We've got three rehab clinics waiting for a machine that gets stroke and spinal patients walking again, and I want the first units on their floors this autumn. It's a walking exoskeleton on wheels: the patient is strapped in upright, the machine moves their legs through a natural step and rolls along the corridor with them. Patients go up to 100 kg and roughly 1.55 to 1.80 m. Many can't carry themselves at all, so it has to bear their full weight. I want 1.5 km/h and steps up to 450 mm. The next patient has to be fitted within five minutes, without tools. Anyone with a good hand should be able to steer, and both patient and therapist need a stop button in reach.

It works indoors on level floors with no lead trailing: two hours on a charge at about 600 W, 48 V. It must go through doors 1.0 m wide and 2.0 m high and into a lift car 1.5 m deep, and stay under 230 kg empty. If the power dies, the legs mustn't fold, we must be able to let the patient down, and one person should be able to push the machine away. Keep finger gaps to ISO 13854, 25 mm. It has to carry our touch panel (VESA 75, 24 V, CAN).

We'll build about 20 a year. Aim for €50,000 a machine in parts and labour, with no more than €10,000 of tooling in total, because the design will change after the first clinics. Our own people will repair it on site with hand tools. For making it we have the usual machine shop and sheet-metal firm nearby, plus welders, foundries, moulders, printing bureaus, an upholsterer, platers and a board assembler on call.

---

## What a patient who can't stand asks of the legs

The worst load in a stride is the whole patient, 981 N, on one foot. The cabinet stands behind the heels, so the controller keeps the ankle no more than 329 mm behind the hip: 520 mm to the cabinet, less 126 mm of heel sweep and 65 mm of clearance.

- Hip: 981 N × 0.329 m = 323 N m on the trailing foot. At the front of the stride, with the hip at 20° and the knee at 4°, the longest leg puts the middle of the foot plate about 0.36 m ahead: 353 N m.
- Knee: with the shortest thigh 14° back, 244 mm of the trailing lever lies below the knee, so 239 N m.
- Sideways: the foot's middle is 178 mm inboard of the hip bearing, so 174 N m of tilt.
- Speed: the shortest legs make a 1,023 mm stride. At 1.5 km/h it takes 2.45 s, and the knee's steepest eighth is 34° in 0.31 s, or 111°/s.

That is a free stride, and the leg's own weight comes on top. So the controller also keeps a loaded ankle within 225 mm of the hip, front and back, half a 450 mm step. The stride is then 900 mm in 2.16 s, and the knee needs 34° in 0.27 s, or 126°/s.

Taking thigh and shank as 0.245 and 0.246 of body height, 1.55 to 1.80 m needs thighs of 380 to 441 mm and shanks of 381 to 443 mm.

## Carrying the patient through a one-metre door

| Choice | Option | Result |
|---|---|---|
| Support | Overhead gantry | A 1.80 m patient plus a hanger of 0.3 m exceeds the 2.0 m door |
| | Column at each side | 894 mm over the joints plus two 60 mm columns is 1,014 mm: too wide |
| | **One column behind** | Open in front |
| Driven wheels | Under the hips | Each gearmotor reaches 245 mm inward, where the feet swing |
| | **At the rear** | Motors lie under the cabinet |
| Leg length | Pinned tubes | Cheaper, but four settings by hand on a strapped-in patient |
| | **Powered slides** | Set from the screen |
| Joint drive | Linear actuator on a 60 mm crank | 239 N m asks 4 kN, and the crank opens finger traps |
| | **Motor and reducer on the joint axis** | Compact, closed |

The castors trail 48 mm behind the hip axis. A patient centred over the hips therefore tips the machine forward with 47 N m. Battery, gearmotors and drive wheels, 23.2 kg about 0.70 m behind the castor axles, give 159 N m back before the rest of the rear is counted. The legs' own weight in front, a patient who leans forward and a hard stop aren't in that sum, so tipping has to be worked out for the whole machine before release.

## Four joint units from one set of parts

Hips and knees share motor, brake, bearings, can and shaft. The reduction differs, and so do the gear blocks, housings, covers and cable plates. The 1.4 N m motor peaks at 3.9 N m, and I take the reducer as 65% efficient.

| Joint | Ratio | Rated / peak | Speed | Needed |
|---|---|---|---|---|
| Hip | 160 | 146 / 406 N m | 90°/s | 353 N m |
| Knee | 100 | 91 / 254 N m | 144°/s | 239 N m, 126°/s |

At 100 to 1 the hip would peak at 254 N m and fail. At 160 to 1 the knee would turn at 90°/s and be too slow.

A crossed roller ring carries each link. Its static 29.5 kN × 85 mm / 2 = 1,250 N m stands well above the 174 N m of tilt. The gear block holds this ring and the circular spline in two seats, bored in one chucking so that they run true within 0.02 mm. Dogs on the output hub hit the ends of closed pockets in the housing 3° past each limit, so the hard stops can't catch a finger.

The side arms that hold the hips are solid, 30 × 100 mm. A loaded foot twists one with 981 N × 0.143 m = 140 N m, about 0.16° over its length.

## Legs that change length under load

Each slide has two size 20 rails on the link and a box of two uprights round them. The actuator gives 3,500 N. Patient and lower leg weigh about 1.2 kN, and its self-locking screw holds without a brake. When it is shut, its rod's fork stands 25 mm above the tube; a rod 19 mm shorter would leave 6 mm, open at the sides, and trap a finger. The guard and collar in front end no higher than the tube, so that their edge can't catch one either.

The carriages slide freely along the limb, so they pass its bending on as a moment, about half of the trailing foot's 323 N m to each upright. A solid 45 × 12 mm upright would see 150 MPa before its screw holes, close to the fatigue strength of 7075 (about 160 MPa). I use 42CrMo4 tempered to 30 HRC, which also allows weight-saving pockets; at the weakest section, where the side plates' screws cross the pocket's walls, the stress is about 350 MPa. Such plate is about 950 MPa strong and endures roughly half of that when polished, but less when milled and notched by screw holes, so the uprights' life isn't shown. Fatigue at the pockets and at the carriages' screws must be calculated first, and the section thickened if it falls short. Shrouds hang from the link and cover the gap through the whole 105 mm stroke.

## An ankle without a motor

Two opposed springs of 68 N/mm stand 42 mm either side of the pin. At 15° they give 2 × 68 × 42² × 0.262 = 62,900 N mm, or 63 N m. The patient's whole weight on the middle of the plate, 62.5 mm ahead of the pin, asks 61 N m. The pin is borne at both ends.

## Materials and processes for twenty machines

| Pieces | Material | Process and its demands |
|---|---|---|
| Joint housings, gear blocks, side arms, pelvic beam | 6061-T6 | Milled from plate, rounded inner corners; bearing seats turned |
| Links, slide bases, foot plates and brackets | 7075-T6 | Milled |
| Slide uprights | 42CrMo4 | Milled from tempered plate, so no heat treatment after machining |
| Ankle pins | 42CrMo4 | Turned, hardened, ground |
| Output hubs, rotor shafts | 7075-T6 | Turned, then milled |
| Chassis | S235 | Bent and sawn tube, laser-cut plate, welded; vent holes |
| Cabinet panels, column covers | 5052, 2 mm | Laser cut, some bent |
| Cuff shells | 5052, 5 mm | Laser cut, rolled |
| Joint covers, shrouds, control boxes, arm troughs | PA12 | Powder printed, no draft |
| Straps, belt | Webbing | Cut, box-stitched |

Only 40 hip covers and 40 knee covers are needed a year. Moulds would use up the tooling money and fix shapes that will change, so I print them. One side arm and one foot plate each serve both sides, turned over.

## Lift, wheels and supply

The patient and everything hung from the lift weigh about 196 kg, or 1,920 N. The lift actuator is rated at 3,000 N here and moves the hips from 922 to 1,122 mm. The longest straight leg needs 456 + 484 + 117 = 1,057 mm down to the toe roller.

Each 32 N m gearmotor drives a 200 mm wheel, so the pair pushes with 640 N. Rolling drag at 3% is about 90 N. A difference in speed steers.

The battery holds 48 V × 32 Ah = 1,536 Wh, and still 1,229 Wh when it has worn to 80%. Reducers, actuators, gearmotors, castors, joysticks and stop buttons are bought.

## Cables past moving joints, and stopping

Leg buses rise through one thick hose to the pelvic beam. A 720 mm loop passes each hip and thigh slide. Six identical servo boards, four of them on the joints, keep the joints' motor leads short.

Four stop buttons, two on the column and one on each armrest, open two contactors in series. Two light beams in front of the cabinet do the same if a heel comes too close. A 24 V standby battery can release brakes or lower the lift with all else off.

## Building and repairing it

1. Weld and coat the chassis; fit battery, column, lift, castors and wheels.
2. Fit the electronics tray, stop panel and screen.
3. Bolt on the pelvic frame, then hip units, thighs, knees, shanks and feet. Shims of 0.3 to 0.7 mm take up the gap at each leg carriage.
4. Add armrests, lay the harnesses, then fit covers and cuffs.

A joint's brake comes out after its cover, its board and three screws.

## Check against the brief

| Target | Verdict |
|---|---|
| 100 kg on one leg | To be tested: peak torque covers the patient within the stride, hip 353 of 406 N m, knee 239 of 254, but the leg's own weight uses about all of both margins. A straight leg at the hip's 45° limit can't bear the whole patient. So the controller keeps a loaded ankle within 225 mm of the hip, front and back, half a 450 mm step; that leaves the hip about 981 N × 0.30 m = 294 N m and the knee under 200. Heating and the carriages' moment rating to be tested, the uprights' fatigue to be calculated |
| 1.55 to 1.80 m | Not shown: thigh 351 to 456 mm and shank 380 to 484 suit average proportions, with only 1 mm to spare on the shortest shank. Many patients of 1.55 m will have shorter ones, so the shank must shut further, and the lift go as much below the 848 mm given under this table; how far has to come from body measurements |
| 1.5 km/h | To be tested: wheels 2.26 km/h, knee 126 of 144°/s and hip 74 of 90°/s with steps held to 450 mm, but these are averages over an eighth of a stride, and both joints' peaks must still be checked. At full wheel speed 450 mm steps would ask 190°/s of the knee, with legs of any length, so it can't keep up |
| 450 mm steps | Met: 511 mm with the shortest legs, 450 under that limit |
| Refit in 5 minutes, no tools | Slides take 84 s at most; strapping in to be tested |
| Steering and stops in reach | Met: joystick and stop on each armrest, two stops on the column |
| 2 h at 600 W, 48 V | To be tested: to last until it has worn to 80%, the pack must hold 1,200 / 0.8 = 1,500 Wh when new, and it holds 1,536. A 25 Ah pack, 2.4 kg lighter, would just cover the two hours, with no reserve for ageing |
| Door and lift car | Met: about 905 mm wide with a cable loop, 1,630 high, 1,305 long when parked. The head of a 1.80 m patient comes to about 1,961 mm plus shoes with the lift right up, and lower when walking |
| Under 230 kg | Met by estimate, about 206 kg with wiring; my own budget was 175 kg |
| Legs hold without power | Missed: brakes give 320 N m at the hip and 200 at the knee, so reducer friction must supply the rest. Brakes of 3 N m must replace the 2 N m ones, for 480 and 300 N m, just within the reducers' own peaks of 484 and 333; their room in the joint, and the jolt when they close in mid-stride, have to be worked out |
| Lowering the patient | Missed with the shortest legs, whose soles stop about 114 mm above the floor; otherwise provided, to be tested |
| One person pushes it | To be tested: one hand must hold the brake release |
| 25 mm finger gaps | Missed at the lift: its arm comes within 6 mm of the slot's ends, behind the carriage plate. Missed at the ankle too, where the yoke closes on its stop pads. The joint hoods and the leg actuators' forks keep 25 mm. Bellows must close the lift's slot, lengthened for their folds, and a rubber boot each ankle; the bellows' folded length, and a boot that clears the springs through 15° each way, have to be worked out |
| Touch panel | Met: VESA 75 tilt head, 24 V and CAN |
| 20 a year, €50,000, €10,000 tooling | Not costed. Shared joint parts, bought drives, printed covers and no moulds serve it, but only a priced parts list with labour can show it, and that is due before release |
| Repair on site | To be tested: the joints unscrew, but each motor's stator is bonded into its can and its rotor onto the shaft, so these change as units |
| First units this autumn | Not shown: the open changes and the bought drives' delivery times need a dated plan |

Two more faults stay open: with the shortest legs the soles stand about 114 mm above the floor at the lowest lift setting, so the patient needs a step. The lift must go 74 mm lower, to 848 mm, where the toe rollers reach the floor and 40 mm is left to climb; that asks a longer actuator on a lower shelf, the stop under the lift's arm and its tie set lower too, and the light beams moved from the pelvic beam to the cabinet, with their reach cut to end above the floor: left where they are, only 784 mm up and with a reach of 840 mm, they would take the floor for a heel and stop every drive. The lower shelf, at 346 mm, falls into the windows of the column's sides, and the hose must fold 74 mm further; both have to be worked out, and so has the beams' place on the cabinet. The thick hose also bends more tightly than is usual for such conduit: it needs a path with wider bends or a more flexible conduit, chosen for the lift's whole travel.

The model that follows doesn't have the shorter shanks, the 3 N m brakes, the bellows and boots, or the lower lift with its moved light beams yet. They hold up its release, since a patient or a finger depends on them.

design.py (build123d, millimetres) builds the pieces and their assembly, and ends with product, the parts list, where each made piece names the folder of its shop programs. Part 1 of 6:

FILE: design.py
"""Overground gait trainer: two powered legs on a lifting pelvic frame, carried by a driven base.

x is the patient's left, y the rear, z up. The hip axis stands over the origin.
"""
import functools
import math
from collections import defaultdict
from contextlib import contextmanager

from build123d import *


# ---- Stance, mid-step. Sides: 1 is left, -1 is right
SIDES = {1: "left", -1: "right"}
THIGH_SWING = {1: -16, -1: 5}  # of each slide from plumb, forward
SHANK_SWING = {1: -37, -1: -6}

# ---- Base
TUBE_D, TUBE_WALL, TUBE_BEND = 64, 3, 130
TUBE_X, TUBE_Z, TUBE_FRONT = 370, 173, 122
TUBE_END_T, ARM_FLANGE_T = 12, 8
ARM_FLANGE_HOLES = [(x, y) for x in (-17.5, 17.5) for y in (-19, 19)]
CASTOR_ARM_W, CASTOR_ARM_L, CASTOR_ARM_T = 70, 132, 20
CASTOR_Y, CASTOR_TRAIL, CASTOR_D, CASTOR_W = 10, 38, 100, 32
CASTOR_H, CASTOR_PLATE_T, CASTOR_SCREWS, CASTOR_ARM_EDGE = TUBE_Z - CASTOR_ARM_T / 2, 3, 52, 3
CASTOR_ARM_ROOT = TUBE_FRONT - TUBE_END_T - ARM_FLANGE_T
FRAME_W, FRAME_L, FRAME_Y, FRAME_BOX, FRAME_WALL = 656, 380, 712, 40, 2
FRAME_Z = TUBE_Z + TUBE_D / 2
TUBE_REAR = FRAME_Y - FRAME_L / 2 + FRAME_BOX / 2
DECK_T = 6
DECK_Z = FRAME_Z + FRAME_BOX
DECK_TOP = DECK_Z + DECK_T
KEEL_X, KEEL_T = 182, 8
WHEEL_D, WHEEL_W, WHEEL_X, WHEEL_Y = 200, 50, 360, 730
DRIVE_PLATE_T = 10
DRIVE_X = FRAME_W / 2 - FRAME_BOX  # outer face of the drive plate
DRIVE_PCD, DRIVE_PILOT = 70, 50
AXLE_KEY, BRAKE_KEY, AXLE_KEYS_Z = (6, 28, 6.5), (3, 10, 3.2), (-24, 68)  # DIN 6885 A: width, length and the keyway's floor
HUB_BEARINGS = (-4, 30)
SPACER_T, BEARING_SEAT = 5, 42.02  # the seat is 42 H7: the 6004 bearings slide in, between its shoulder and the gearmotor's pilot

# ---- Cabinet
PANEL_T, CABINET_TOP, PANEL_RETURN = 2, 700, 20
POST_T, POST_LEG, POST_SCREW, WELD_NUT_HOLE = 3, 55, 41, 7.2
POST_H = CABINET_TOP - PANEL_T - POST_T - DECK_TOP
PANEL_H = CABINET_TOP - PANEL_T - DECK_Z
PANEL_SCREWS_Z = (265, 676)
LID_SCREW = 20  # from the post's two outer faces
HOSE_FOOT, HOSE_HOLE = (210, 783), 50.5
BATTERY, BATTERY_Y, STRAP_X, STRAP_FOOT = (300, 120, 170), 778, 100, 76
SWITCH_X, SWITCH_Y, SWITCH_Z, SWITCH_GAP, SWITCH_T = 212, 897, 340, 44, 3
MOTOR_LEAD_X, MOTOR_LEAD_Y, LOOM_HOLE, LEAD_HOLE = 215, 800, 30, 16
TRAY_W, TRAY_H, TRAY_T, TRAY_Z = 580, 250, 4, 560
TRAY_SCREWS_Z = (-105, 105)
MAIN_AT, WHEEL_BOARD_AT, CONVERTER_AT = (0, 55), (228, -35), (70, -70)  # on the tray, seen from behind
CONTACTORS_AT, TRAY_HOLE_AT, RETURN_STUD_AT, STANDBY_AT = ((-115, -70), (-55, -70)), (122, 60), (-145, -40), (-200, 64)
TRAY_TIES, DECK_TIE_X = {(-128, 26): 90, (128, 14): 90, (-26, -106): 90, (-85, -36): 90}, 256
MAIN_OUTLINE, MAIN_HOLES = [(-100, -55), (100, -55), (100, 65), (-100, 65)], [(x, y) for x in (-94, 0, 94) for y in (-49, 59)]
BOARD_T, TRAY_STANDOFF = 1.6, 10
MAIN_OUTPUTS, SERVO_INLETS, MOTOR_SOCKET = {"LL": (-79, 53), "RL": (-37, 53), "LW": (-79, -8), "RW": (58, -22)}, ((-38, -43), (38, -43)), (0, 46)
PRECHARGE_INLET = (-79, -46)
PEG_D, PEG_X, PEG_Y = 3, {2: 6.17, 4: 8.02}, 3.18  # of Mega-Fit sockets, by their pins

# ---- Column and pelvic frame
COLUMN_X, COLUMN_T, COLUMN_Y, COLUMN_DEEP, COLUMN_TOP = 162.5, 25, 560, 150, 1300
COLUMN_GAP = 2 * COLUMN_X - COLUMN_T
COLUMN_BACK = COLUMN_Y + COLUMN_DEEP
SLOPE_Z, SLOPE_RUN = 1195, 90
SLOPE = math.degrees(math.atan2(COLUMN_TOP - SLOPE_Z, SLOPE_RUN))
COLUMN_FEET = (28, 75, 122)
TIE_Z, TIE_DEEP, TIE_T, TIE_Y, TIE_SCREW_X = (800, 1290), 58, 20, 591, 132
SHELF_Z, SHELF_DEEP = 494, 90
REAR_SCREWS_Z = (730, 1085, 1145)
COLUMN_TIES = ((690, 1120), (690, 900), (690, 720))
RAIL_W, RAIL_H, RAIL_PITCH, RAIL_SEAT = 20, 17.5, 60, 9  # size 20 profile rail
BLOCK_H, BLOCK_L, BLOCK_HOLES = 30, 77.5, [(x, y) for x in (-16, 16) for y in (-18, 18)]
LONG_BLOCK_L, LONG_BLOCK_HOLES = 92.2, [(x, y) for x in (-16, 16) for y in (-25, 25)]
LIFT_RAIL_L, LIFT_BLOCKS_Z = 596, (930, 1070)
LIFT_RAIL_HOLES = [28 + k * RAIL_PITCH for k in range(10)]
LIFT_RANGE, LIFT_Y, LIFT_PINS_Z = (-20, 180), 650, (540, 930)
LIFT_TONGUE, LIFT_EYE = 6, 10.2
LIFT_ARM_LOW, LIFT_OVERRUN, LIFT_STOP_SCREWS = -14, 2, [(0, -11), (0, 11)]  # the arm lands on its stop this far past the stroke
LIFT_ARM_HOLES = [(x, z) for x in (-17, 17) for z in (-4, 46)]
CARRIAGE_W, CARRIAGE_H, CARRIAGE_T, CARRIAGE_Z = 374, 220, 15, 1000
CARRIAGE_Y = COLUMN_Y - BLOCK_H - CARRIAGE_T
BEAM_H, BEAM_T = 100, 25
BEAM_Y = CARRIAGE_Y - BEAM_T
BEAM_HOLES = [(x, z) for x in (-120, -50, 50, 120) for z in (-35, 35)]
BEAM_TIES_X = (130, -20, -170)
SIDE_ARM_T, SIDE_ARM_FRONT, SIDE_ARM_SCREWS, SIDE_ARM_TIES = 30, 75, (-35, 0, 35), (235, 400)
HIP_TAIL, HIP_SCREWS = 150, [(y, z) for y in (92, 132) for z in (-34, 34)]
HIP_DOWELS, DOWEL_SEAT, DOWEL_SLIP = ((112, -18), (112, 18)), 7.97, 8.03  # reamed for ISO 2338 dowels
HOSE_HEAD, HOSE_REACH, HOSE_SCREWS = Pos(239, BEAM_T, -5) * Rot(0, 35, 0), 62, ((-24, -22), (-24, 22))
BACK_W, BACK_H, BACK_Y, BACK_Z, BACK_T, BACK_FOAM = 280, 280, 142, 1060, 8, 25
BACK_RANGE, BACK_STEP = (-24, 36), 12  # sets the pad's face 84 to 144 behind the hip axis
STRUT_X, STRUT_Z, STRUT_D, STRUT_L = 85, 962, 25, 288
SOCKET_D, SOCKET_L, SOCKET_BORE, SOCKET_DEEP, COLLAR_D, COLLAR_L = 34, 148, 25.5, 126, 50, 24  # of the back pad's sleeves
HEEL_BEAM, HEEL_MARGIN, HEEL_SWITCH_SCREWS = 55, 65, [(-12, 10), (12, 10)]  # how far the light beams and the controller's limit lie in front of the cabinet
BELT_Z, BELT_R, BELT_DEEP, BELT_BAR_T = 1125, 160, 270, 4
HANDLE_D, HANDLE_W, HANDLE_Y, HANDLE_Z, HANDLE_BEND = 25, 484, 850, (829, 1177), 60
HANDLE_ARM_T, HANDLE_SCREWS_Y = 6, (650, 680)
POLE_X, POLE_REACH, POLE_BEND, POLE_FOOT_T, POLE_SCREW = 60, 160, 50, 6, 32
SCREEN, SCREEN_Z, SCREEN_YAW, SCREEN_TILT, VESA = (258, 174, 12), 1540, 46, 5, 75
GLASS, GLASS_ROOM = (218, 136), 1.2
STOP_X, STOP_HOLE, LOWERING_AT = 90, 22.3, (0, 42)

# ---- Legs
HIP_Z, LEG_X, SEAM_X = 942, 250, 303
THIGH, KNEE_AHEAD, SHANK, ANKLE_AHEAD = 350, 28, 405, 64
HIP_RANGE, KNEE_RANGE, ANKLE_RANGE = (-25, 45), (0, 75), 15
STROKE, THIGH_OUT, SHANK_OUT = 105, 0, 30
THIGH_LEAD = math.degrees(math.atan2(KNEE_AHEAD, THIGH))  # of the limb's line ahead of its slide
SHANK_LEAD = math.degrees(math.atan2(ANKLE_AHEAD, SHANK))
OVERRUN = 3  # from a joint's limit to its hard stop
FINGER = 25  # stays open in every gap that a drive closes, ISO 13854
LINK_T, HUB_R, HUB_D, HUB_RECESS, STOP_SEAT = 40, 45, 76, 7, 54
STOP_L, STOP_H, STOP_PAD, PAD_L = 12, 18, 3, 15
HIP_SWEEP = (HIP_RANGE[0] - THIGH_LEAD - OVERRUN, HIP_RANGE[1] - THIGH_LEAD + OVERRUN)  # of the link, forward, from one hard stop to the other
KNEE_SWEEP = (THIGH_LEAD - SHANK_LEAD - KNEE_RANGE[1] - OVERRUN, THIGH_LEAD - SHANK_LEAD - KNEE_RANGE[0] + OVERRUN)
HIP_CLOCK, KNEE_CLOCK, CLOCK_SEAT = 0, 45, 4.97  # of the output hub ahead of its link, by an ISO 2338 dowel
BAR_AHEAD, BAR_DEEP, RELIEF_D = 44, 32, 9
LINK_DROP = 250  # from the joint to the top of the slide's base, with the slide shut
THIGH_DROP, SHANK_DROP = LINK_DROP + THIGH_OUT, LINK_DROP + SHANK_OUT
LEG_RAIL_L, LEG_RAIL_Z = 200, 1.5
LEG_RAIL_HOLES = [10 + k * RAIL_PITCH for k in range(4)]
SHOULDER_Z = LEG_RAIL_Z + LEG_RAIL_L + 0.5
SLIDE_W, BASE_T, BASE_FRONT = 45, 16, -130
UPRIGHT_T, UPRIGHT_H, UPRIGHT_SUNK, LEG_BLOCK_Z, SHIM_T = 12, 200, 2.5, 154, 0.5
UPRIGHT_Y = BAR_DEEP / 2 + BLOCK_H + SHIM_T + UPRIGHT_T / 2
UPRIGHT_POCKETS, UPRIGHT_POCKET_R, UPRIGHT_SKIN = ((26, (17, 111)), (20, (148, UPRIGHT_H + 5))), 4.5, 1.2  # width and span of each, in the inner face
CATCH_Z, CATCH_PLAY, CATCH_W, CATCH_DEEP, CATCH_ARM_W, CATCH_ARM_TOP = 134, 1, 14, 6, 30, 146
SLIDE_BACK = UPRIGHT_Y + UPRIGHT_T / 2
MOUNT_HOLES, MOUNT_SINK = [(x, y) for x in (-11, 11) for y in (-18, 18)], 8.5  # under a slide, for the knee or the ankle
SIDE_T, SIDE_SCREWS_Z, SIDE_BASE_Y, SIDE_TIE, LINER_T = 8, (22, 57), -20, (-30, 14), 1
SIDE_X = SLIDE_W / 2 + LINER_T  # the side plate's inner face
SHROUD_T, SHROUD_PLAY, SHROUD_LAP = 2, 0.8, 5  # the lap is what still covers the uprights at full stroke
SHROUD_X, SHROUD_Y, SHROUD_LOW = SIDE_X + SHROUD_PLAY + SHROUD_T, SLIDE_BACK + SHROUD_PLAY + SHROUD_T, UPRIGHT_H - STROKE - SHROUD_LAP
NOSE_SCREWS, NOSE_SINK, SADDLE_SEAT, SADDLE_TURN, SADDLE_SCREWS_X = ((-53, 210), (-36, 212)), 2.5, 42, -45, (-8, 8)  # hold the two shrouds
GAUGE, GAUGE_X, BEND_GAUGE_Z, PULL_GAUGE_Y = (12, 24, 5), 15, 74, -80
SIDE_HOLES = [(SIDE_BASE_Y, -BASE_T / 2), *((k * UPRIGHT_Y, z) for k in (-1, 1) for z in SIDE_SCREWS_Z)]
ROD_Y, EYE_Z, ACTUATOR_SCREWS = -111, 223, ((-10, -104), (10, -104))  # the eye's height leaves a finger's room between the rod's fork and the tube
GUARD_T, GUARD_TOP, GUARD_X, CLAMP_SCREWS_Z = 6, 180, 17, (149, 172)  # the guard ends level with the actuator's tube
CLAMP_HOLES = [(x, z) for x in (-GUARD_X, GUARD_X) for z in CLAMP_SCREWS_Z]
GUARD_FOOT_HOLES = [(x, -BASE_T / 2) for x in (-GUARD_X, 0, GUARD_X)]
COLLAR_TOP, BAY_T, BAY_LOW, BAY_SCREWS, BAY_FOOT = 168, 1.5, 48, ((-97, 149), (-97, 162)), (-112, -BASE_T / 2)
SHELL_T, PAD_T, WEB_T, WEB_W, WEB_GAP = 5, 8, 2, 50, 14
LOOP_WIRE, LOOP_SPAN, TAB_EYE, PLY = 4, 12, 13, WEB_T + 0.1  # of the straps' buckles, and the tabs that hold them
SEWN_TAIL, HOOKED_TAIL = 1.5 * WEB_W, 160  # of a strap's box-stitched end, and of the end that closes on hook and loop
CUFF_Y, CUFF_FLAT, BLOCK_SINK = 20, 30, 9
CUFF_HOLES = [(y, k * (WEB_W + WEB_GAP) / 2) for y in (-9, 9) for k in (-1, 1)]
THIGH_CUFF = dict(r=95, high=140, front=64, rear=90, z=26, deep=8, buckle=66, span=82)  # open to the inside, for thighs up to 190 across; its straps are drawn on a slimmer one
SHIN_CUFF = dict(r=67, high=144, front=125, rear=70, z=72, deep=32, buckle=90, span=67)  # its block puts the shin over the foot

# ---- Joint units: z runs outward from the seam of housing and gear block
JOINT_W, JOINT_LOW, JOINT_CORNER = 136, 66, 20
HIP_TOP, KNEE_TOP = 66, THIGH - THIGH_DROP - BASE_T
HOUSING_T, HOOD_R, HOOD_REAR = 25, 50.5, 40
DOG_Z, DOG_W, DOG_REACH, DOG_ROOM, DOG_ROOT, BUFFER, BUFFER_PROUD = (-22, -14), 20, 55, 59, 43, (11, 7, 6), 1.5  # the hard stops, shut in the housing
PADDED_DOG_W = DOG_W + 2 * (BUFFER_PROUD - BUFFER[2])
SPIGOT_D, SPIGOT_L, BLOCK_BORE = 126, 10, 86  # the gear block's collar round the output bearing, and its narrowest bore
HOUSING_DEEP = SEAM_X - LEG_X + LINK_T / 2
SIDE_ARM_X = SEAM_X - HOUSING_T - SIDE_ARM_T / 2
GEAR_BLOCK_T, CORNER_SCREWS, CORNER_GRIP = 44, [(x, y) for x in (-51, 51) for y in (-48, 48)], 14
COVER_LIP, COVER_END, COVER_STEP, COVER_WALL = 60, 144, 2.5, 3
COVER_SCREW_Y, COVER_SCREW_Z, BRACKET_T = 30, 65, 3
ROLLER_Z, SPLINE_Z, WAVE_KEY = 2, 27, (5, 14, 4)  # the gear block's seats for output bearing and circular spline
STATOR_Z, CAN_D, CAN_FLANGE_Z, CAN_END, LEAD_Z = 53, 91, 49, 87, 71
NOSE_SEAT, TAIL_SEAT = 30.02, 28.02  # H7, for a 6903 and a 6902 bearing whose outer rings slide in
NOSE_BEARING_Z, TAIL_BEARING_Z, ROTOR_FLOAT, SENSOR_Z = 50, 76, 0.2, 132
SHAFT_START, TAIL_END, TAIL_HOLE, TAIL_BUSH, TAIL_BUSH_DEEP = 24, 118, 4.5, 5.5, 4.5
BRAKE_D, BRAKE_L, BRAKE_PCD, BRAKE_TURN, BRAKE_KEY_Z = 76, 37, 66, 60, CAN_END + 12
SERVO_BOARD, SERVO_HOLES, JOINT_STANDOFF = (112, 110), [(x, y) for x in (-29.5, 29.5) for y in (-29.5, 29.5)], 50
LEAD_D, BUS_D, TRUNK_D = 6.5, 8.3, 9.2  # of the actuators' and joysticks' cables, and of the buses to knee and hip
CHANNEL_X, CHANNEL_Y, GLAND_Z, HIP_GLAND_Z, CABLE_PLATE_T, CABLE_PLATE_SCREWS = 33, -50.5, 20, 62, 6, (12, 34)
LAMP_Z, LAMP_L = 38, 9
KNEE_TIE_Y = KNEE_TOP - 16

# ---- Ankle and foot: x runs outward from the middle of the foot
FOOT_X, FOOT_W, TOE, HEEL, SOLE, SOLE_T, TREAD_T = 120, 120, 205, 80, 80, 10, 3
FOOT_SET = 12  # toes up from square to the slide
CHEEK_T, ANKLE_BASE_W, ANKLE_BASE_L, ANKLE_BASE_T = 14, 82, 116, 16
ANKLE_SCREWS = [(x, y) for x in (24, 72) for y in (-20, 20)]
ANKLE_BUSH, BUSH_FLANGE, END_PLAY = 23, 1.5, 0.2
TONGUE_X, TONGUE_T = CHEEK_T + END_PLAY + BUSH_FLANGE, 34  # from the cheek's inner face
SPRING_X, SPRING_Y, SPRING_D, SPRING_WIRE, SPRING_FITTED, SPRING_FREE, SPRING_COILS = 66, 42, 30, 6, 130, 143, 14
SPRING_FOOT, GUIDE_D = ANKLE_BASE_T - SOLE, 16
SPRING_GUARD_Z = (85, 101)
ROLLER_Y, ROLLER_D, ROLLER_L, ROLLER_DROP = -180, 22, 78, 16
ROLLER_SCREWS = ((-22, 24), (22, 24))
TOE_STRAP_Y, INSTEP_STRAP_Y, INSTEP_ANCHOR = -115, -10, (-22, -50)

# ---- Armrests: z runs up from the top of the hip housing
ARM_X, SLEEVE, SLEEVE_WALL, SLEEVE_H, PLUG_T = 270, 60, 5, 108, 8
PLUG_HOLES = [(x, y) for x in (-13, 13) for y in (-7, 15)]
POST_SIDE, POST_Z, BAR_Z, BAR_T, BAR_W = 45.4, 24, 130, 12, 50
GLIDE, GLIDE_X = (10, 2, 96), 14  # beside the tube's seam and clear of its corners
PLUNGER_Z, EYE_BOLT_Z, ARM_RANGE, ARM_STEP = 96, 84, (-12, 36), 12
BOSS_D, EYE_BOSS_D, BOSS_SPIGOT, PLUNGER_BOSS_H, EYE_BOSS_H = 20, 25, 16, 13.5, 6.5
GRIP_D, GRIP_BORE, GRIP_Y, GRIP_H = 22, 21.4, -232, 162
BOX_W, BOX_L, BOX_H, BOX_Y, BOX_FLOOR_T, BOX_SCREW, FLOOR_SCREWS = 66, 68, 44, -354, CABLE_PLATE_T, 26, (-308, -286)
STICK_SCREW, STICK_PIVOT = 19, 30
ARM_STOP_Z, ARM_STOP_TRAVEL, BOX_WALL = 27.5, 4, 3  # a stop button in each box's rear wall, in front of the fingers
TROUGH_R, TROUGH_Y, TROUGH_L, TROUGH_SCREWS = 62, -70, 220, (-150, -60)
TROUGH_EYE, TROUGH_LOOP, TROUGH_WIRE = (50, -85, 28), (32, 14), 3

# ---- Metric screws
PITCH = {3: 0.5, 4: 0.7, 5: 0.8, 6: 1, 8: 1.25, 10: 1.5, 12: 1.75}
CLEARANCE = {3: 3.4, 4: 4.5, 5: 5.5, 6: 6.6, 8: 9, 10: 11}
CAP_HEAD = {3: 5.5, 4: 7, 5: 8.5, 6: 10, 8: 13, 10: 16}
BUTTON_HEAD = {3: 5.7, 4: 7.6, 5: 9.5, 6: 10.5, 8: 14}
LEAD_IN = 0.5

X, Y, Z = Vector(1, 0, 0), Vector(0, 1, 0), Vector(0, 0, 1)
CUT = Mode.SUBTRACT
ALUMINIUM, HARD_ALUMINIUM, SHEET_ALUMINIUM = "aluminium 6061-T6", "aluminium 7075-T6", "aluminium 5052-H32"
STEEL, STAINLESS = "mild steel S235", "stainless steel 303"
BLACK, CLEAR, BLACK_PAINT, WHITE = "black anodised", "anodised aluminium", "black paint", "white paint"
PIECES, THREADS = {}, []


# ======================================================================== Features

def piece(name, **entry):
    """Enters a piece in the parts list, with the threads that its features cut."""
    def enter(build):
        @functools.cache
        def make():
            THREADS.clear()
            part = build()
            if THREADS:
                entry["threads"] = list(THREADS)
            return part
        PIECES[name], make.piece = entry, name
        return make
    return enter


def made(name, material, finish, **more):
    return piece(name, folder=name.lower().replace(" ", "_"), material=material, finish=finish, **more)


def bought(name, sold_as, material, finish, grams, **more):
    return piece(name, bought=sold_as, material=material, finish=finish, grams=grams, **more)


def aim(at, way):
    """The place at a point whose z looks along way."""
    return Location(Plane(origin=at, z_dir=way))


def both(half):
    return (-half, half)


def circle(pcd, count, z, start=0):
    """Points on a bolt circle."""
    return [Vector(pcd / 2, 0, z).rotate(Axis.Z, start + 360 * k / count) for k in range(count)]


def corners(w, h, z):
    return [Vector(x, y, z) for x in both(w / 2) for y in both(h / 2)]


def lifted(points, z):
    return [Vector(p.X, p.Y, z) for p in map(Vector, points)]


def swung(x, y, angle):
    turned_point = Vector(x, y).rotate(Axis.Z, angle)
    return (turned_point.X, turned_point.Y)


def outline(plane, *points):
    """A closed sketch through (x, y) or (x, y, corner radius)."""
    if sum(a[0] * b[1] - a[1] * b[0] for a, b in zip(points, points[1:] + points[:1])) < 0:
        points = points[::-1]
    with BuildSketch(plane, mode=Mode.PRIVATE) as sketch:
        Polygon(*[p[:2] for p in points], align=None)
        for x, y, radius in (p for p in points if len(p) == 3 and p[2]):
            fillet(sketch.vertices().sort_by_distance((x, y, 0))[0], radius)
    return sketch.sketch


def panel(plane, x, y, r=0):
    """A rectangle between two x and two y."""
    return outline(plane, (x[0], y[0], r), (x[1], y[0], r), (x[1], y[1], r), (x[0], y[1], r))


def strip(plane, t, start, heading, *runs):
    """The section of bent sheet, from the middle of one edge: flat lengths, and bends as (angle, inner radius)."""
    at, way = Vector(*start), X.rotate(Axis.Z, heading)
    edges = [Edge.make_line(at + Z.cross(way) * t / 2, at - Z.cross(way) * t / 2)]
    for run in runs:
        skins = [at + Z.cross(way) * k for k in both(t / 2)]
        if isinstance(run, tuple):
            angle, radius = run
            axis = Axis(at + Z.cross(way) * math.copysign(radius + t / 2, angle), Z)
            about = lambda p, a: axis.position + (p - axis.position).rotate(Axis.Z, a)
            edges += [Edge.make_three_point_arc(p, about(p, angle / 2), about(p, angle)) for p in skins]
            at, way = about(at, angle), way.rotate(Axis.Z, angle)
        else:
            edges += [Edge.make_line(p, p + way * run) for p in skins]
            at += way * run
    edges.append(Edge.make_line(at + Z.cross(way) * t / 2, at - Z.cross(way) * t / 2))
    face = Face(Wire(edges))
    return plane * (face if face.normal_at().Z > 0 else -face)


def block(x, y, z, mode=Mode.ADD):
    with Locations((sum(x) / 2, sum(y) / 2, sum(z) / 2)):
        Box(abs(x[1] - x[0]), abs(y[1] - y[0]), abs(z[1] - z[0]), mode=mode)


def boss(d, points, way, length, mode=Mode.ADD):
    with Locations(*[aim(p, way) for p in points]):
        Cylinder(d / 2, length, align=(Align.CENTER, Align.CENTER, Align.MIN), mode=mode)


def hexagon(across, z0, z1, mode=Mode.ADD):
    extrude(outline(Plane.XY.offset(z0), *[swung(across / math.sqrt(3), 0, 60 * k) for k in range(6)]), amount=z1 - z0, mode=mode)


def turned(*profile, mode=Mode.ADD):
    """Revolves (diameter, z) or (diameter, z, chamfer) about z."""
    points, section = [Vector(p[0] / 2, p[1]) for p in profile], []
    for k, (p, given) in enumerate(zip(points, profile)):
        ends = [p + (points[(k + step) % len(points)] - p).normalized() * given[2] for step in (-1, 1)] if len(given) == 3 else [p]
        section += [(q.X, q.Y) for q in ends]
    revolve(outline(Plane.XZ, *section), axis=Axis.Z, mode=mode)


def drill(d, points, way, depth):
    boss(d, points, way, depth, CUT)


def seat(d, at, way, depth):
    """A bore that fits, with its lead-in."""
    drill(d, [at], way, depth)
    with Locations(aim(at, way)):
        Cone(d / 2 + LEAD_IN, d / 2, LEAD_IN, align=(Align.CENTER, Align.CENTER, Align.MIN), mode=CUT)


def clear(m, points, way, depth, sink=0):
    """Clearance holes for a screw, counterbored sink deep."""
    drill(CLEARANCE[m], points, way, depth)
    if sink:
        drill(CAP_HEAD[m] + 1, points, way, sink)


def threads(m, points, way, length, pitch=None, male=False):
    return [{"male": male, "d": m, "pitch": pitch or PITCH[m], "from": [round(v, 3) for v in p], "to": [round(v, 3) for v in p + way * length]} for p in map(Vector, points)]


def thread(m, at, way, length, pitch=None, male=False):
    THREADS.extend(threads(m, [at], way, length, pitch, male))


def tap(m, points, way, depth, blind=True, pitch=None):
    """Tapped holes; a blind one is drilled two pitches deeper."""
    drill(m, points, way, depth)
    if blind:
        drill(round(m - PITCH[m] + 0.01, 1), points, way, depth + 2 * PITCH[m])
    THREADS.extend(threads(m, points, way, depth, pitch))


def tube(d, wall, bend, *points):
    """Round tube bent along straight runs."""
    with BuildLine(mode=Mode.PRIVATE) as path:
        FilletPolyline(*points, radius=bend)
    with BuildSketch(Plane(origin=points[0], z_dir=Vector(points[1]) - Vector(points[0])), mode=Mode.PRIVATE) as ring:
        Circle(d / 2)
        Circle(d / 2 - wall, mode=CUT)
    sweep(ring.sketch, path=path.wire())


# ======================================================================== Standard parts
# Cap screws are class 12.9, zinc flake coated. All screws on legs, wheels and rotors go in with threadlocker; the joins list it, as glue, only at axles, pins, brakes and sensor rods

def shank(m, length):
    return [(m, 0), (m, -length, 0.1 * m), (0, -length)]


@functools.cache
def cap_screw(m, length):
    @piece(f"Cap screw M{m}x{length}", bought=f"ISO4762 M{m}x{length}", finish="zinc steel")
    def make():
        with BuildPart() as screw:
            turned((0, m), (CAP_HEAD[m], m, 0.1 * m), (CAP_HEAD[m], 0), *shank(m, length))
            hexagon(0.8 * m, 0.45 * m, m, CUT)
        return screw.part
    return make


@functools.cache
def button_screw(m, length):
    @piece(f"Button screw M{m}x{length}", bought=f"ISO7380 M{m}x{length}", finish="stainless steel")
    def make():
        head = BUTTON_HEAD[m]
        with BuildPart() as screw:
            turned((0, 0.55 * m), (0.45 * head, 0.55 * m), (0.9 * head, 0.22 * m), (head, 0.08 * m), (head, 0), *shank(m, length))
            hexagon(0.6 * m, 0.2 * m, m, CUT)
        return screw.part
    return make


@piece("Tapping screw", bought="TAPPING 3.5x16", finish="stainless steel")
def make_tapping_screw():
    with BuildPart() as screw:
        turned((0, 2.6), (7, 2.6, 1), (7, 0), *shank(3.5, 16))
        block(both(2), both(0.4), (1, 3), CUT)
        block(both(0.4), both(2), (1, 3), CUT)
    return screw.part


def shoulder_screw(d, length, m):
    head = CAP_HEAD[d]
    with BuildPart() as screw:
        turned((0, 0.7 * d), (head, 0.7 * d, 0.6), (head, 0), (d - 0.03, 0), (d - 0.03, -length), (m, -length), (m, -length - d - 3, 0.6), (0, -length - d - 3))
        hexagon(d / 2, 2, d, CUT)
        thread(m, (0, 0, -length), -Z, d + 3, male=True)
    return screw.part


def lock_nut(m, across, high, over_all):
    with BuildPart() as nut:
        hexagon(across, 0, high)
        turned((0, high), (across - 1, high), (across - 1, over_all, 0.7), (0, over_all))
        drill(m, [(0, 0, 0)], Z, over_all)
    return nut.part


ROD_PIN_L, LIFT_PIN_L = 25, 30


@bought("Rod pin", "shoulder screw ISO 7379 8 x 25, M6", "alloy steel", "bright steel", 17)
def make_rod_pin():
    return shoulder_screw(8, ROD_PIN_L, 6)


@piece("Rod pin nut", bought="ISO7040 M6")
def make_rod_pin_nut():
    return lock_nut(6, 10, 5.2, 7)


@bought("Lift pin", "shoulder screw ISO 7379 10 x 30, M8", "alloy steel", "bright steel", 33)
def make_lift_pin():
    return shoulder_screw(10, LIFT_PIN_L, 8)


@piece("Lift pin nut", bought="ISO7040 M8")
def make_lift_pin_nut():
    return lock_nut(8, 13, 6.8, 9.2)


@bought("Weld nut", "hexagon weld nut DIN 929 M5", STEEL, BLACK_PAINT, 2)
def make_weld_nut():
    with BuildPart() as nut:
        hexagon(10, 0, 4)
        boss(7, [(0, 0, 0)], -Z, 0.7)
        tap(5, [(0, 0, 4)], -Z, 4.7, blind=False)
    return nut.part


@piece("Dowel", bought="ISO2338 8x20")
def make_dowel():
    with BuildPart() as pin:
        turned((0, 0), (8, 0, 0.6), (8, 20, 0.6), (0, 20))
    return pin.part


@piece("Clocking dowel", bought="ISO2338 5x16")
def make_clocking_dowel():
    with BuildPart() as pin:
        turned((0, 0), (5, 0, 0.4), (5, 16, 0.4), (0, 16))
    return pin.part


@bought("End washer", "large washer ISO 7093 M8, 24 x 2", "stainless steel 304", "stainless steel", 6)
def make_end_washer():
    with BuildPart() as washer:
        turned((8.4, 0), (24, 0), (24, 2), (8.4, 2))
    return washer.part


STRAP_WASHER_T = 1


@bought("Strap washer", "large washer ISO 7093 M5, 15 x 1", "stainless steel 304", "stainless steel", 1.2)
def make_strap_washer():
    with BuildPart() as washer:
        turned((5.3, 0), (15, 0), (15, STRAP_WASHER_T), (5.3, STRAP_WASHER_T))
    return washer.part


CLIP_T, CLIP_GROOVE, CLIP_SLOT = 1, 13.4, 1.1


@bought("Circlip", "shaft circlip DIN 471 14 x 1, groove 13.4 x 1.1", "spring steel", "blackened spring steel", 0.65, flexible=True)
def make_circlip():
    with BuildPart() as clip:
        boss(16.8, [(0, 0.4)], Z, CLIP_T)
        extrude(panel(Plane.XY, both(5), (-10, -4), 1.5), amount=CLIP_T)
        drill(CLIP_GROOVE, [(0, 0)], Z, CLIP_T)
        block(both(1.65), (-11, 0), (0, CLIP_T), CUT)
        drill(1.7, [(x, -7.8) for x in both(3.35)], Z, CLIP_T)
    return clip.part


def parallel_key(w, length, floor):
    with BuildPart() as key:
        with BuildSketch(Plane.YZ.offset(floor)):
            SlotOverall(length, w, rotation=90)
        extrude(amount=w)
    return key.part


def keyway(w, length, floor, z):
    add(Pos(0, 0, z) * parallel_key(w, length + 0.2, floor), mode=CUT)


@bought("Axle key", "parallel key DIN 6885 A 6 x 6 x 28", "steel C45", "bright steel", 7.5)
def make_axle_key():
    return parallel_key(*AXLE_KEY)


@bought("Brake key", "parallel key DIN 6885 A 3 x 3 x 10", "steel C45", "bright steel", 0.7)
def make_brake_key():
    return parallel_key(*BRAKE_KEY)


@bought("Wave key", "parallel key DIN 6885 A 5 x 5 x 14", "steel C45", "bright steel", 2.5)
def make_wave_key():
    return parallel_key(*WAVE_KEY)


def ring(bore, outside, width):
    with BuildPart() as race:
        turned((bore, 0, 0.3), (outside, 0, 0.3), (outside, width, 0.3), (bore, width, 0.3))
    return race.part


@piece("Bearing 6004 inner", bought="BEARING 6004")
def make_bearing_6004_inner():
    return ring(20, 27, 12)


@piece("Bearing 6004 outer", bought="BEARING 6004")
def make_bearing_6004_outer():
    return ring(27.2, 42, 12)


@piece("Bearing 6902 inner", bought="BEARING 6902")
def make_bearing_6902_inner():
    return ring(15, 19.2, 7)


@piece("Bearing 6902 outer", bought="BEARING 6902")
def make_bearing_6902_outer():
    return ring(19.4, 28, 7)


@piece("Bearing 6903 inner", bought="BEARING 6903")
def make_bearing_6903_inner():
    return ring(17, 21.2, 7)


@piece("Bearing 6903 outer", bought="BEARING 6903")
def make_bearing_6903_outer():
    return ring(21.4, 30, 7)


LINED = "mild steel strip with sintered bronze and PTFE lining"


@bought("Ankle bush", "flanged composite bush 20 x 23 x 11.5, flange 30", LINED, "tin-plated steel", 12)
def make_ankle_bush():
    with BuildPart() as bush:
        turned((20, -10), (ANKLE_BUSH, -10, 0.3), (ANKLE_BUSH, 0), (30, 0), (30, BUSH_FLANGE), (20, BUSH_FLANGE, LEAD_IN))
    return bush.part


@bought("Sensor bush", "wrapped composite bush 4 x 5.5 x 4", LINED, "tin-plated steel", 0.35)
def make_sensor_bush():
    return ring(4.03, TAIL_BUSH, 4)


def standoff(length):
    with BuildPart() as pillar:
        hexagon(5.5, 0, length)
        boss(3, [(0, 0, 0)], -Z, 6)
        thread(3, (0, 0, 0), -Z, 6, male=True)
        tap(3, [(0, 0, length)], -Z, 7, blind=False)
    return pillar.part


@bought("Long standoff", "hexagon standoff M3 x 50, male-female", "brass", "nickel", 11)
def make_long_standoff():
    return standoff(JOINT_STANDOFF)


@bought("Short standoff", "hexagon standoff M3 x 10, male-female", "brass", "nickel", 2)
def make_short_standoff():
    return standoff(TRAY_STANDOFF)


def rail_section(plane, play=0):
    w, n, h = RAIL_W / 2 + play, 7.3 + play, RAIL_H
    half = [(w, -play), (w, 0.45 * h), (n, 0.58 * h), (n, 0.68 * h), (w, 0.8 * h), (w, h - 1 + play), (w - 1, h + play)]
    return outline(plane, *half, *[(-x, z) for x, z in half[::-1]])


def rail(length, holes):
    with BuildPart() as bar:
        extrude(rail_section(Plane.XZ), amount=-length)
        clear(5, [(0, y, RAIL_H) for y in holes], -Z, RAIL_H, RAIL_H - RAIL_SEAT)
    return bar.part


def rail_carriage(length, holes):
    with BuildPart() as carriage:
        block(both(22), both(length / 2 - 13.5), (4.6, BLOCK_H))
        block(both(21.3), both(length / 2), (4.6, BLOCK_H - 1.3))
        extrude(rail_section(Plane.XZ, 0.15), amount=length, both=True, mode=CUT)
        tap(5, [(x, y, BLOCK_H) for x, y in holes], -Z, 6, blind=False)
    return carriage.part


LEG_GUIDE = f"profile rail and carriage 20, long, {LEG_RAIL_L} long, 21.2 kN"
LIFT_GUIDE = f"profile rail and two carriages 20, standard, {LIFT_RAIL_L} long, 17.8 kN"


@bought("Leg rail", LEG_GUIDE, "bearing steel", "blackened steel", 442)
def make_leg_rail():
    return rail(LEG_RAIL_L, LEG_RAIL_HOLES)


@bought("Leg rail carriage", LEG_GUIDE, "bearing steel", "blackened steel", 390)
def make_leg_rail_carriage():
    return rail_carriage(LONG_BLOCK_L, LONG_BLOCK_HOLES)


@bought("Lift rail", LIFT_GUIDE, "bearing steel", "blackened steel", 1315)
def make_lift_rail():
    return rail(LIFT_RAIL_L, LIFT_RAIL_HOLES)


@bought("Lift rail carriage", LIFT_GUIDE, "bearing steel", "ground steel", 300)
def make_lift_rail_carriage():
    return rail_carriage(BLOCK_L, BLOCK_HOLES)


@bought("Tie mount", "cable tie saddle mount 22 x 15, for an M4 screw", "PA6", "black plastic", 1.5)
def make_tie_mount():
    with BuildPart() as mount:
        extrude(panel(Plane.XY, both(11), both(7.5), 3), amount=8)
        block(both(12), both(3), (4.5, 6.5), CUT)
        clear(4, [(0, 0, 8)], -Z, 8, 6)
    return mount.part


def gland(cable):
    with BuildPart() as body:
        turned((0, -7), (16, -7, 0.8), (16, 0), (18, 0), (18, 19), (cable + 2, 23), (0, 23))
        hexagon(19, 0, 5.5)
        hexagon(19, 9, 17)
        drill(cable, [(0, 0, 23)], -Z, 15)
        drill(12.5, [(0, 0, 8)], -Z, 15)
        thread(16, (0, 0, 0), -Z, 7, 1.5, male=True)
    return body.part


@bought("Bus gland", "conduit gland M16 x 1.5, nylon", "PA6", "black plastic", 7)
def make_bus_gland():
    return gland(13.8)


@bought("Lead gland", "cable gland M16 x 1.5, cable 4.5 to 10 mm, nylon", "PA6", "black plastic", 7)
def make_lead_gland():
    return gland(LEAD_D)


def grommet(hole, bore, flange, lip, t):
    with BuildPart() as eye:
        turned((bore, -t - 2, 0.5), (lip, -t - 2, 1), (lip, -t), (hole, -t), (hole, 0), (flange, 0), (flange, 2, 1), (bore, 2, 0.5))
    return eye.part


@bought("Deck grommet", "rubber grommet for a 30 mm hole, 30 x 24, 6 mm panel", "rubber", "black rubber", 5, flexible=True)
def make_deck_grommet():
    return grommet(LOOM_HOLE, 24, 37, 32.5, DECK_T)


@bought("Tray grommet", "rubber grommet for a 30 mm hole, 30 x 24, 4 mm panel", "rubber", "black rubber", 5, flexible=True)
def make_tray_grommet():
    return grommet(LOOM_HOLE, 24, 37, 32.5, TRAY_T)


@bought("Panel grommet", "rubber grommet for a 16 mm hole, 16 x 12, 2 mm panel", "rubber", "black rubber", 1.5, flexible=True)
def make_panel_grommet():
    return grommet(LEAD_HOLE, 12, 21, 17.6, PANEL_T)


@bought("Lead grommet", "rubber strain relief grommet for a 16 mm hole, cable 6.5, 6 mm panel", "rubber", "black rubber", 2.5, flexible=True)
def make_lead_grommet():
    return grommet(LEAD_HOLE, LEAD_D - 0.2, 20, 17.6, CABLE_PLATE_T)


@bought("Bus grommet", "rubber strain relief grommet for a 16 mm hole, cable 9, 6 mm panel", "rubber", "black rubber", 2.5, flexible=True)
def make_bus_grommet():
    return grommet(LEAD_HOLE, TRUNK_D - 0.2, 20, 17.6, CABLE_PLATE_T)


@bought("Hose fitting", "straight conduit fitting M50 x 1.5, nylon", "PA6", "black plastic", 45)
def make_hose_fitting():
    with BuildPart() as fitting:
        turned((42, -12, 1), (50, -12, 1), (50, 0), (58, 0), (58, 18, 1.5), (52, 18), (52, 2), (42, 2))
        thread(50, (0, 0, 0), -Z, 12, 1.5, male=True)
    return fitting.part


@bought("Hose nut", "gland locknut M50 x 1.5, nylon", "PA6", "black plastic", 10)
def make_hose_nut():
    with BuildPart() as nut:
        hexagon(60, 0, 7)
        tap(50, [(0, 0, 0)], Z, 7, blind=False, pitch=1.5)
    return nut.part


# ======================================================================== Catalogue units, to their data sheets

HIP_RATIO, KNEE_RATIO = 160, 100
REDUCER_RATED, REDUCER_PEAK, REDUCER_YIELD = {HIP_RATIO: 178, KNEE_RATIO: 137}, {HIP_RATIO: 484, KNEE_RATIO: 333}, 0.65  # N m and efficiency; the hip has the high-torque series
HIP_REDUCER, KNEE_REDUCER = (f"strain wave reducer, cup component set 32, {ratio} to 1, {torque} N m" for ratio, torque in REDUCER_RATED.items())
REDUCER_OD = 110  # circular spline outer diameter, h7
REDUCER_W = 14  # circular spline width
REDUCER_PCD = 100  # its bolt circle, twelve M5
REDUCER_L = 44  # length over all
REDUCER_PD = 81.28  # pitch diameter of the teeth
REDUCER_BOSS = 52  # output boss diameter
REDUCER_BOSS_T = 6.8  # output boss thickness
REDUCER_BORE = 26  # output boss bore, H7
REDUCER_BPCD = 40  # output bolt circle, eight M5
REDUCER_P = 6.2  # how far the input hub stands above the circular spline
REDUCER_HUB = 31.4  # input hub diameter
REDUCER_SHAFT = 14  # motor shaft bore, H7
REDUCER_KH = 2.3  # keyway depth in the hub
CUP_FLOOR = REDUCER_P + REDUCER_W - REDUCER_L


def circular_spline():
    with BuildPart() as spline:
        turned((1.002 * REDUCER_PD, 0), (REDUCER_OD, 0, 1), (REDUCER_OD, REDUCER_W, 1), (1.002 * REDUCER_PD, REDUCER_W))
        clear(5, circle(REDUCER_PCD, 12, 0), Z, REDUCER_W)
    return spline.part


def flexspline():
    d, low = 0.993 * REDUCER_PD, CUP_FLOOR
    with BuildPart() as cup:
        turned((REDUCER_BORE, low), (REDUCER_BOSS, low), (REDUCER_BOSS, low + 0.5), (d - 8, low + 0.5), (d - 1, low + 4), (d - 1, -1), (d, 0), (d, REDUCER_W), (d - 3, REDUCER_W),
               (d - 3, low + 4.5), (d - 9, low + 1.5), (REDUCER_BOSS, low + 1.5), (REDUCER_BOSS, low + REDUCER_BOSS_T), (REDUCER_BORE, low + REDUCER_BOSS_T))
        clear(5, circle(REDUCER_BPCD, 8, low), Z, REDUCER_BOSS_T)
    return cup.part


def wave_generator():
    d, balls, face, top = 0.95 * REDUCER_PD, 0.82 * REDUCER_PD, REDUCER_W - 0.3, REDUCER_W + REDUCER_P
    with BuildPart() as cam:
        turned((REDUCER_SHAFT, 0), (d, 0), (d, face), (REDUCER_HUB, face), (REDUCER_HUB, top), (REDUCER_SHAFT, top))
        turned((balls - 4.5, face - 4), (balls + 4.5, face - 4), (balls + 4.5, face), (balls - 4.5, face), mode=CUT)  # between the thin bearing's races
        block((0, REDUCER_SHAFT / 2 + REDUCER_KH), both(WAVE_KEY[0] / 2 + 0.01), (0, top), CUT)
    return cam.part


@bought("Hip reducer housing", HIP_REDUCER, "cast iron", "grey steel", 445)
def make_hip_reducer_housing():
    return circular_spline()


@bought("Hip reducer output", HIP_REDUCER, "alloy steel", "bright steel", 178)
def make_hip_reducer_output():
    return flexspline()


@bought("Hip reducer input", HIP_REDUCER, "bearing steel", "bright steel", 267)
def make_hip_reducer_input():
    return wave_generator()


@bought("Knee reducer housing", KNEE_REDUCER, "cast iron", "grey steel", 445)
def make_knee_reducer_housing():
    return circular_spline()


@bought("Knee reducer output", KNEE_REDUCER, "alloy steel", "bright steel", 178)
def make_knee_reducer_output():
    return flexspline()


@bought("Knee reducer input", KNEE_REDUCER, "bearing steel", "bright steel", 267)
def make_knee_reducer_input():
    return wave_generator()


FRICTION_SHIM_T = 0.2


@bought("Friction shim", "diamond-coated friction shim for strain wave set 32, 52 x 26 x 0.2", "spring steel", "nickel", 2)
def make_friction_shim():
    with BuildPart() as shim:
        turned((REDUCER_BORE + 0.2, 0), (REDUCER_BOSS, 0), (REDUCER_BOSS, FRICTION_SHIM_T), (REDUCER_BORE + 0.2, FRICTION_SHIM_T))
        clear(5, circle(REDUCER_BPCD, 8, 0), Z, FRICTION_SHIM_T)
    return shim.part


OUTPUT_BEARING = "crossed roller ring RU85, 55 x 120 x 15, sealed, with mounting holes, static 29.5 kN"
RACE_BORE = 55  # bore
RACE_OD = 120  # outer diameter
RACE_B = 15  # width
RACE_PITCH = 85  # rollers' circle
RACE_VEE = 4.2  # depth of their track
RACE_PCI = 65  # inner ring's eight M5 threads
RACE_PCO = 105  # outer ring's eight holes
RACE_SINK = 5.4  # counterbore depth
RACE_TURN = 22.5  # of both rings' first hole


@bought("Output bearing outer", OUTPUT_BEARING, "bearing steel", "ground steel", 631)
def make_output_bearing_outer():
    d, middle = RACE_PITCH + 0.5, -RACE_B / 2
    with BuildPart() as race:
        turned((d, -RACE_B), (RACE_OD, -RACE_B, 0.6), (RACE_OD, 0, 0.6), (d, 0), (d, middle + RACE_VEE), (d + 2 * RACE_VEE, middle), (d, middle - RACE_VEE))
        clear(5, circle(RACE_PCO, 8, -RACE_B, RACE_TURN), Z, RACE_B, RACE_SINK)
    return race.part


@bought("Output bearing inner", OUTPUT_BEARING, "bearing steel", "ground steel", 369)
def make_output_bearing_inner():
    d, middle = RACE_PITCH - 0.5, -RACE_B / 2
    rollers = [(d, middle - RACE_VEE), (RACE_PITCH, middle - RACE_VEE), (RACE_PITCH + 2 * RACE_VEE, middle), (RACE_PITCH, middle + RACE_VEE), (d, middle + RACE_VEE)]
    with BuildPart() as race:
        turned((RACE_BORE, -RACE_B, 0.6), (d, -RACE_B), *rollers, (d, 0), (RACE_BORE, 0, 0.6))
        tap(5, circle(RACE_PCI, 8, -RACE_B, RACE_TURN), Z, RACE_B, blind=False)
    return race.part


MOTOR = "frameless torque motor 85 x 13, bore 51, 1.4 N m, Hall sensors"
MOTOR_RPM = 2400  # at 48 V and full torque
MOTOR_RATED, MOTOR_PEAK, MOTOR_AMPS = 1.4, 3.9, 9.2  # N m, and the phase current at the first
MOTOR_OD = 85  # stator's outer diameter
MOTOR_STACK = 13  # length of the lamination stack
MOTOR_LEN = 24.0  # stator's length over both end windings
MOTOR_GAP_D = 63  # stator's inner diameter
MOTOR_GAP = 0.6  # air gap between rotor and stator
MOTOR_BORE = 51  # rotor's bore
MOTOR_RIM = 2.2  # bare rim on the stack's end faces, outside the windings
MOTOR_SLOTS = 18  # stator slots
MOTOR_POLES = 20  # rotor poles
MOTOR_HALL = 3  # Hall sensors, hung from a board over the upper windings down to the rotor's magnets; 0 if none
MOTOR_BOARD = 2.5  # height that the sensor board adds at +z
MOTOR_WIRE = 2  # phase lead's outer diameter


@bought("Motor stator", MOTOR, "laminated silicon steel", "steel", 164.2)
def make_motor_stack():
    with BuildPart() as stack:
        with Locations((0, 0, MOTOR_STACK / 2)):
            Cylinder(MOTOR_OD / 2, MOTOR_STACK)
            Cylinder(MOTOR_GAP_D / 2, MOTOR_STACK, mode=Mode.SUBTRACT)
        with Locations((0, 0, MOTOR_STACK / 2)):
            with PolarLocations(MOTOR_GAP_D / 2, MOTOR_SLOTS):
                Box(2.4, 1.2, MOTOR_STACK, mode=Mode.SUBTRACT)  # slot mouths between the teeth
    return stack.part

@bought("Motor windings", MOTOR, "copper, potted", "copper", 168)
def make_motor_windings():
    tall = (MOTOR_LEN - MOTOR_STACK) / 2
    outer, inner = MOTOR_OD / 2 - MOTOR_RIM, MOTOR_GAP_D / 2 + 1.3
    with BuildPart() as windings:
        for z in (-tall / 2, MOTOR_STACK + tall / 2):
            with Locations((0, 0, z)):
                Cylinder(outer, tall)
                Cylinder(inner, tall, mode=Mode.SUBTRACT)
        ends = windings.edges().filter_by(GeomType.CIRCLE).group_by(Axis.Z)
        chamfer(ends[0] + ends[-1], tall * 0.3)
        for z in (-tall, MOTOR_STACK + tall):
            with Locations((0, 0, z)):
                with PolarLocations((outer + inner) / 2, MOTOR_SLOTS):
                    Box(outer - inner + 2, 0.5 + MOTOR_OD / 150, tall * 1.5, mode=Mode.SUBTRACT)  # between the coils
    return windings.part


@bought("Motor rotor", MOTOR, "steel ring with neodymium magnets", "nickel", 120.4)
def make_motor_rotor():
    outer = MOTOR_GAP_D / 2 - MOTOR_GAP
    with BuildPart() as rotor:
        with Locations((0, 0, MOTOR_STACK / 2)):
            Cylinder(outer, MOTOR_STACK + 4)  # the magnets stand 2 mm out at each end
            Cylinder(MOTOR_BORE / 2, MOTOR_STACK + 4, mode=Mode.SUBTRACT)
            with PolarLocations(outer, MOTOR_POLES):
                Box((outer - MOTOR_BORE / 2) * 1.1, 0.5, MOTOR_STACK + 4, mode=Mode.SUBTRACT)  # between the magnets
    return rotor.part


@bought("Motor leads", MOTOR, "copper wire in ptfe, glass-epoxy board", "green", 3.52)
def make_motor_leads():
    top = (MOTOR_LEN + MOTOR_STACK) / 2
    mid = (MOTOR_OD / 2 - MOTOR_RIM + MOTOR_GAP_D / 2 + 1.3) / 2
    with BuildPart() as leads:
        for k in (-1, 0, 1):
            with Locations(Location((0, 0, 0), (0, 0, 180 + (k + 0.5) * 360 / MOTOR_SLOTS)) * Location((mid, 0, top + 7.5))):
                Cylinder(MOTOR_WIRE / 2, 15)
        if MOTOR_HALL:
            with BuildPart(mode=Mode.ADD):
                with Locations((0, 0, top + 0.6)):
                    Cylinder(mid + 2, 1.2)
                    Cylinder(MOTOR_GAP_D / 2 + 0.4, 1.2, mode=Mode.SUBTRACT)
                    Box(MOTOR_OD, MOTOR_OD, 9, align=(Align.MAX, Align.CENTER, Align.CENTER), mode=Mode.SUBTRACT)
                for k in (-1, 0, 1):  # the sensors reach down beside the magnets' ends, 120 electrical degrees apart
                    with Locations(Location((0, 0, 0), (0, 0, k * 240 / MOTOR_POLES)) * Location((MOTOR_GAP_D / 2 + 0.65, 0, MOTOR_STACK + 0.2))):
                        Box(1, 2.8, top + 0.8 - MOTOR_STACK, align=(Align.CENTER, Align.CENTER, Align.MIN))
                for k in (-2, -1, 0, 1, 2):
                    with Locations((mid, k * 1.4, top + MOTOR_BOARD / 2)):
                        Box(1.2, 1.2, MOTOR_BOARD)  # pads of the five thin sensor leads
    return leads.part


STOP = "emergency stop button 22 mm, 40 mm head, twist release, 2 NC"
ESTOP_D = 22  # threaded body in the hole
ESTOP_COLLAR = 29.5  # collar diameter
ESTOP_COLLAR_H = 11  # collar height
ESTOP_HEAD = 40  # mushroom head diameter
ESTOP_HEAD_H = 19  # head height
ESTOP_RISE = 39  # head's top above the panel, without a key
ESTOP_TRAVEL = 5  # travel to the latch
ESTOP_KEY_D = 0  # lock barrel in the head, 0 for twist release
ESTOP_PANEL = 2  # panel thickness that it is drawn for
ESTOP_MAX_PANEL = 5  # thickest panel
ESTOP_NUT = 29  # fixing ring diameter
ESTOP_NUT_H = 6  # fixing ring height
ESTOP_DEEP = 47  # depth behind the panel's front, without solder tabs
ESTOP_BLOCK_W = 10  # width of one contact block
ESTOP_BLOCK_L = 38  # length of the contact blocks
ESTOP_BLOCKS = 2  # contact blocks side by side
ESTOP_SCREW = 5.5  # head of a terminal screw, turned from behind (0: solder tabs)
ESTOP_TERM_W = 0  # solder tab's width (0: screw terminals)
ESTOP_TERM_T = 0  # solder tab's thickness
ESTOP_TERM_L = 0  # solder tab's length


@bought("Stop button body", STOP, "pa6", "black plastic", 14, threads=threads(ESTOP_D, [(0, 0, -13)], Z, 12.5, 1.5, male=True))
def make_estop_body():
    with BuildPart() as body:
        Cylinder(ESTOP_COLLAR / 2, ESTOP_COLLAR_H, align=(Align.CENTER, Align.CENTER, Align.MIN))
        fillet(body.edges().group_by(Axis.Z)[-1], 1.2)
        Cylinder(ESTOP_D / 2, ESTOP_MAX_PANEL + ESTOP_NUT_H + 2, rotation=(180, 0, 0), align=(Align.CENTER, Align.CENTER, Align.MIN))
        with Locations((0, 0, ESTOP_COLLAR_H)):
            Cylinder(0.41 * ESTOP_D + 0.15, 2 * ESTOP_TRAVEL + 2, mode=Mode.SUBTRACT)  # the head's stem slides here
    return body.part


@bought("Stop button", STOP, "pa6", "red plastic", 14)
def make_estop_head():
    with BuildPart() as head:
        with Locations((0, 0, ESTOP_RISE - ESTOP_HEAD_H / 2)):
            Cylinder(ESTOP_HEAD / 2, ESTOP_HEAD_H)
        fillet(head.edges().group_by(Axis.Z)[-1], 0.5 * ESTOP_HEAD_H)
        fillet(head.edges().group_by(Axis.Z)[0], 1.5)
        with Locations((0, 0, ESTOP_COLLAR_H - 0.8)):
            Cylinder(0.41 * ESTOP_D, ESTOP_RISE - ESTOP_COLLAR_H - 2, align=(Align.CENTER, Align.CENTER, Align.MIN))
        if ESTOP_KEY_D:
            with Locations((0, 0, ESTOP_RISE - 1)):
                Cylinder(ESTOP_KEY_D / 2, 5, align=(Align.CENTER, Align.CENTER, Align.MIN))
            with Locations((0, 0, ESTOP_RISE + 4)):
                Box(2, 0.55 * ESTOP_KEY_D, 6, mode=Mode.SUBTRACT)  # keyway
        else:
            with BuildSketch(Plane.XY.offset(ESTOP_RISE)):  # arrows that show the way to turn
                for a in (0, 120, 240):
                    SlotArc(CenterArc((0, 0), 0.19 * ESTOP_HEAD, a, 60), 0.035 * ESTOP_HEAD)
                    with Locations(Location((0.19 * ESTOP_HEAD * math.cos(math.radians(a)), 0.19 * ESTOP_HEAD * math.sin(math.radians(a)), 0), (0, 0, a + 30))):
                        RegularPolygon(0.07 * ESTOP_HEAD, 3)
            extrude(amount=-0.7, mode=Mode.SUBTRACT)
    return head.part


@bought("Stop button nut", STOP, "pa6", "grey plastic", 4, threads=threads(ESTOP_D, [(0, 0, -ESTOP_PANEL)], -Z, ESTOP_NUT_H, 1.5))
def make_estop_nut():
    with BuildPart() as nut:
        with Locations((0, 0, -ESTOP_PANEL - ESTOP_NUT_H / 2)):
            Cylinder(ESTOP_NUT / 2, ESTOP_NUT_H)
            with PolarLocations(ESTOP_NUT / 2, 12):
                Cylinder(0.05 * ESTOP_NUT, ESTOP_NUT_H, mode=Mode.SUBTRACT)
            Cylinder(ESTOP_D / 2, ESTOP_NUT_H, mode=Mode.SUBTRACT)
    return nut.part


@bought("Stop button contacts", STOP, "pa6", "grey plastic", 28)
def make_estop_contacts():
    top = -ESTOP_MAX_PANEL - ESTOP_NUT_H - 2
    with BuildPart() as contacts:
        with Locations((0, 0, top - 3)):
            Box(ESTOP_COLLAR, ESTOP_COLLAR, 6)  # coupling on the body's end
        fillet(contacts.edges().filter_by(Axis.Z), 2)
        with Locations((0, 0, (top - 6 - ESTOP_DEEP) / 2)):
            with GridLocations(ESTOP_BLOCK_W, 0, ESTOP_BLOCKS, 1):
                Box(ESTOP_BLOCK_W - 0.3, ESTOP_BLOCK_L, ESTOP_DEEP + top - 6)
        if ESTOP_SCREW:
            with GridLocations(ESTOP_BLOCK_W, ESTOP_BLOCK_L, ESTOP_BLOCKS, 2):
                with Locations((0, 0, 8 - ESTOP_DEEP)):
                    Box(4.5, 12, 4.5, mode=Mode.SUBTRACT)  # the wire goes in at the block's end
            with GridLocations(ESTOP_BLOCK_W, ESTOP_BLOCK_L - 10, ESTOP_BLOCKS, 2):
                with Locations((0, 0, -ESTOP_DEEP)):
                    Cylinder(ESTOP_SCREW / 2 + 0.5, 6, mode=Mode.SUBTRACT)
                with Locations((0, 0, 2.2 - ESTOP_DEEP)):
                    Cylinder(ESTOP_SCREW / 2, 2.4)  # terminal screw, sunk
                with Locations((0, 0, 1 - ESTOP_DEEP)):
                    Box(ESTOP_SCREW, 1, 1.6, mode=Mode.SUBTRACT)
        else:
            with Locations((0, 0, -ESTOP_DEEP - ESTOP_TERM_L / 2)):
                with GridLocations(ESTOP_BLOCK_W, ESTOP_BLOCK_L - 1.6 * ESTOP_TERM_W, ESTOP_BLOCKS, 2):
                    Box(ESTOP_TERM_W, ESTOP_TERM_T, ESTOP_TERM_L)
    return contacts.part


# ======================================================================== Chassis, MIG welded

TUBE_PATH = [(-TUBE_X, TUBE_FRONT - TUBE_REAR, 0), (-TUBE_X, 0, 0), (TUBE_X, 0, 0), (TUBE_X, TUBE_FRONT - TUBE_REAR, 0)]
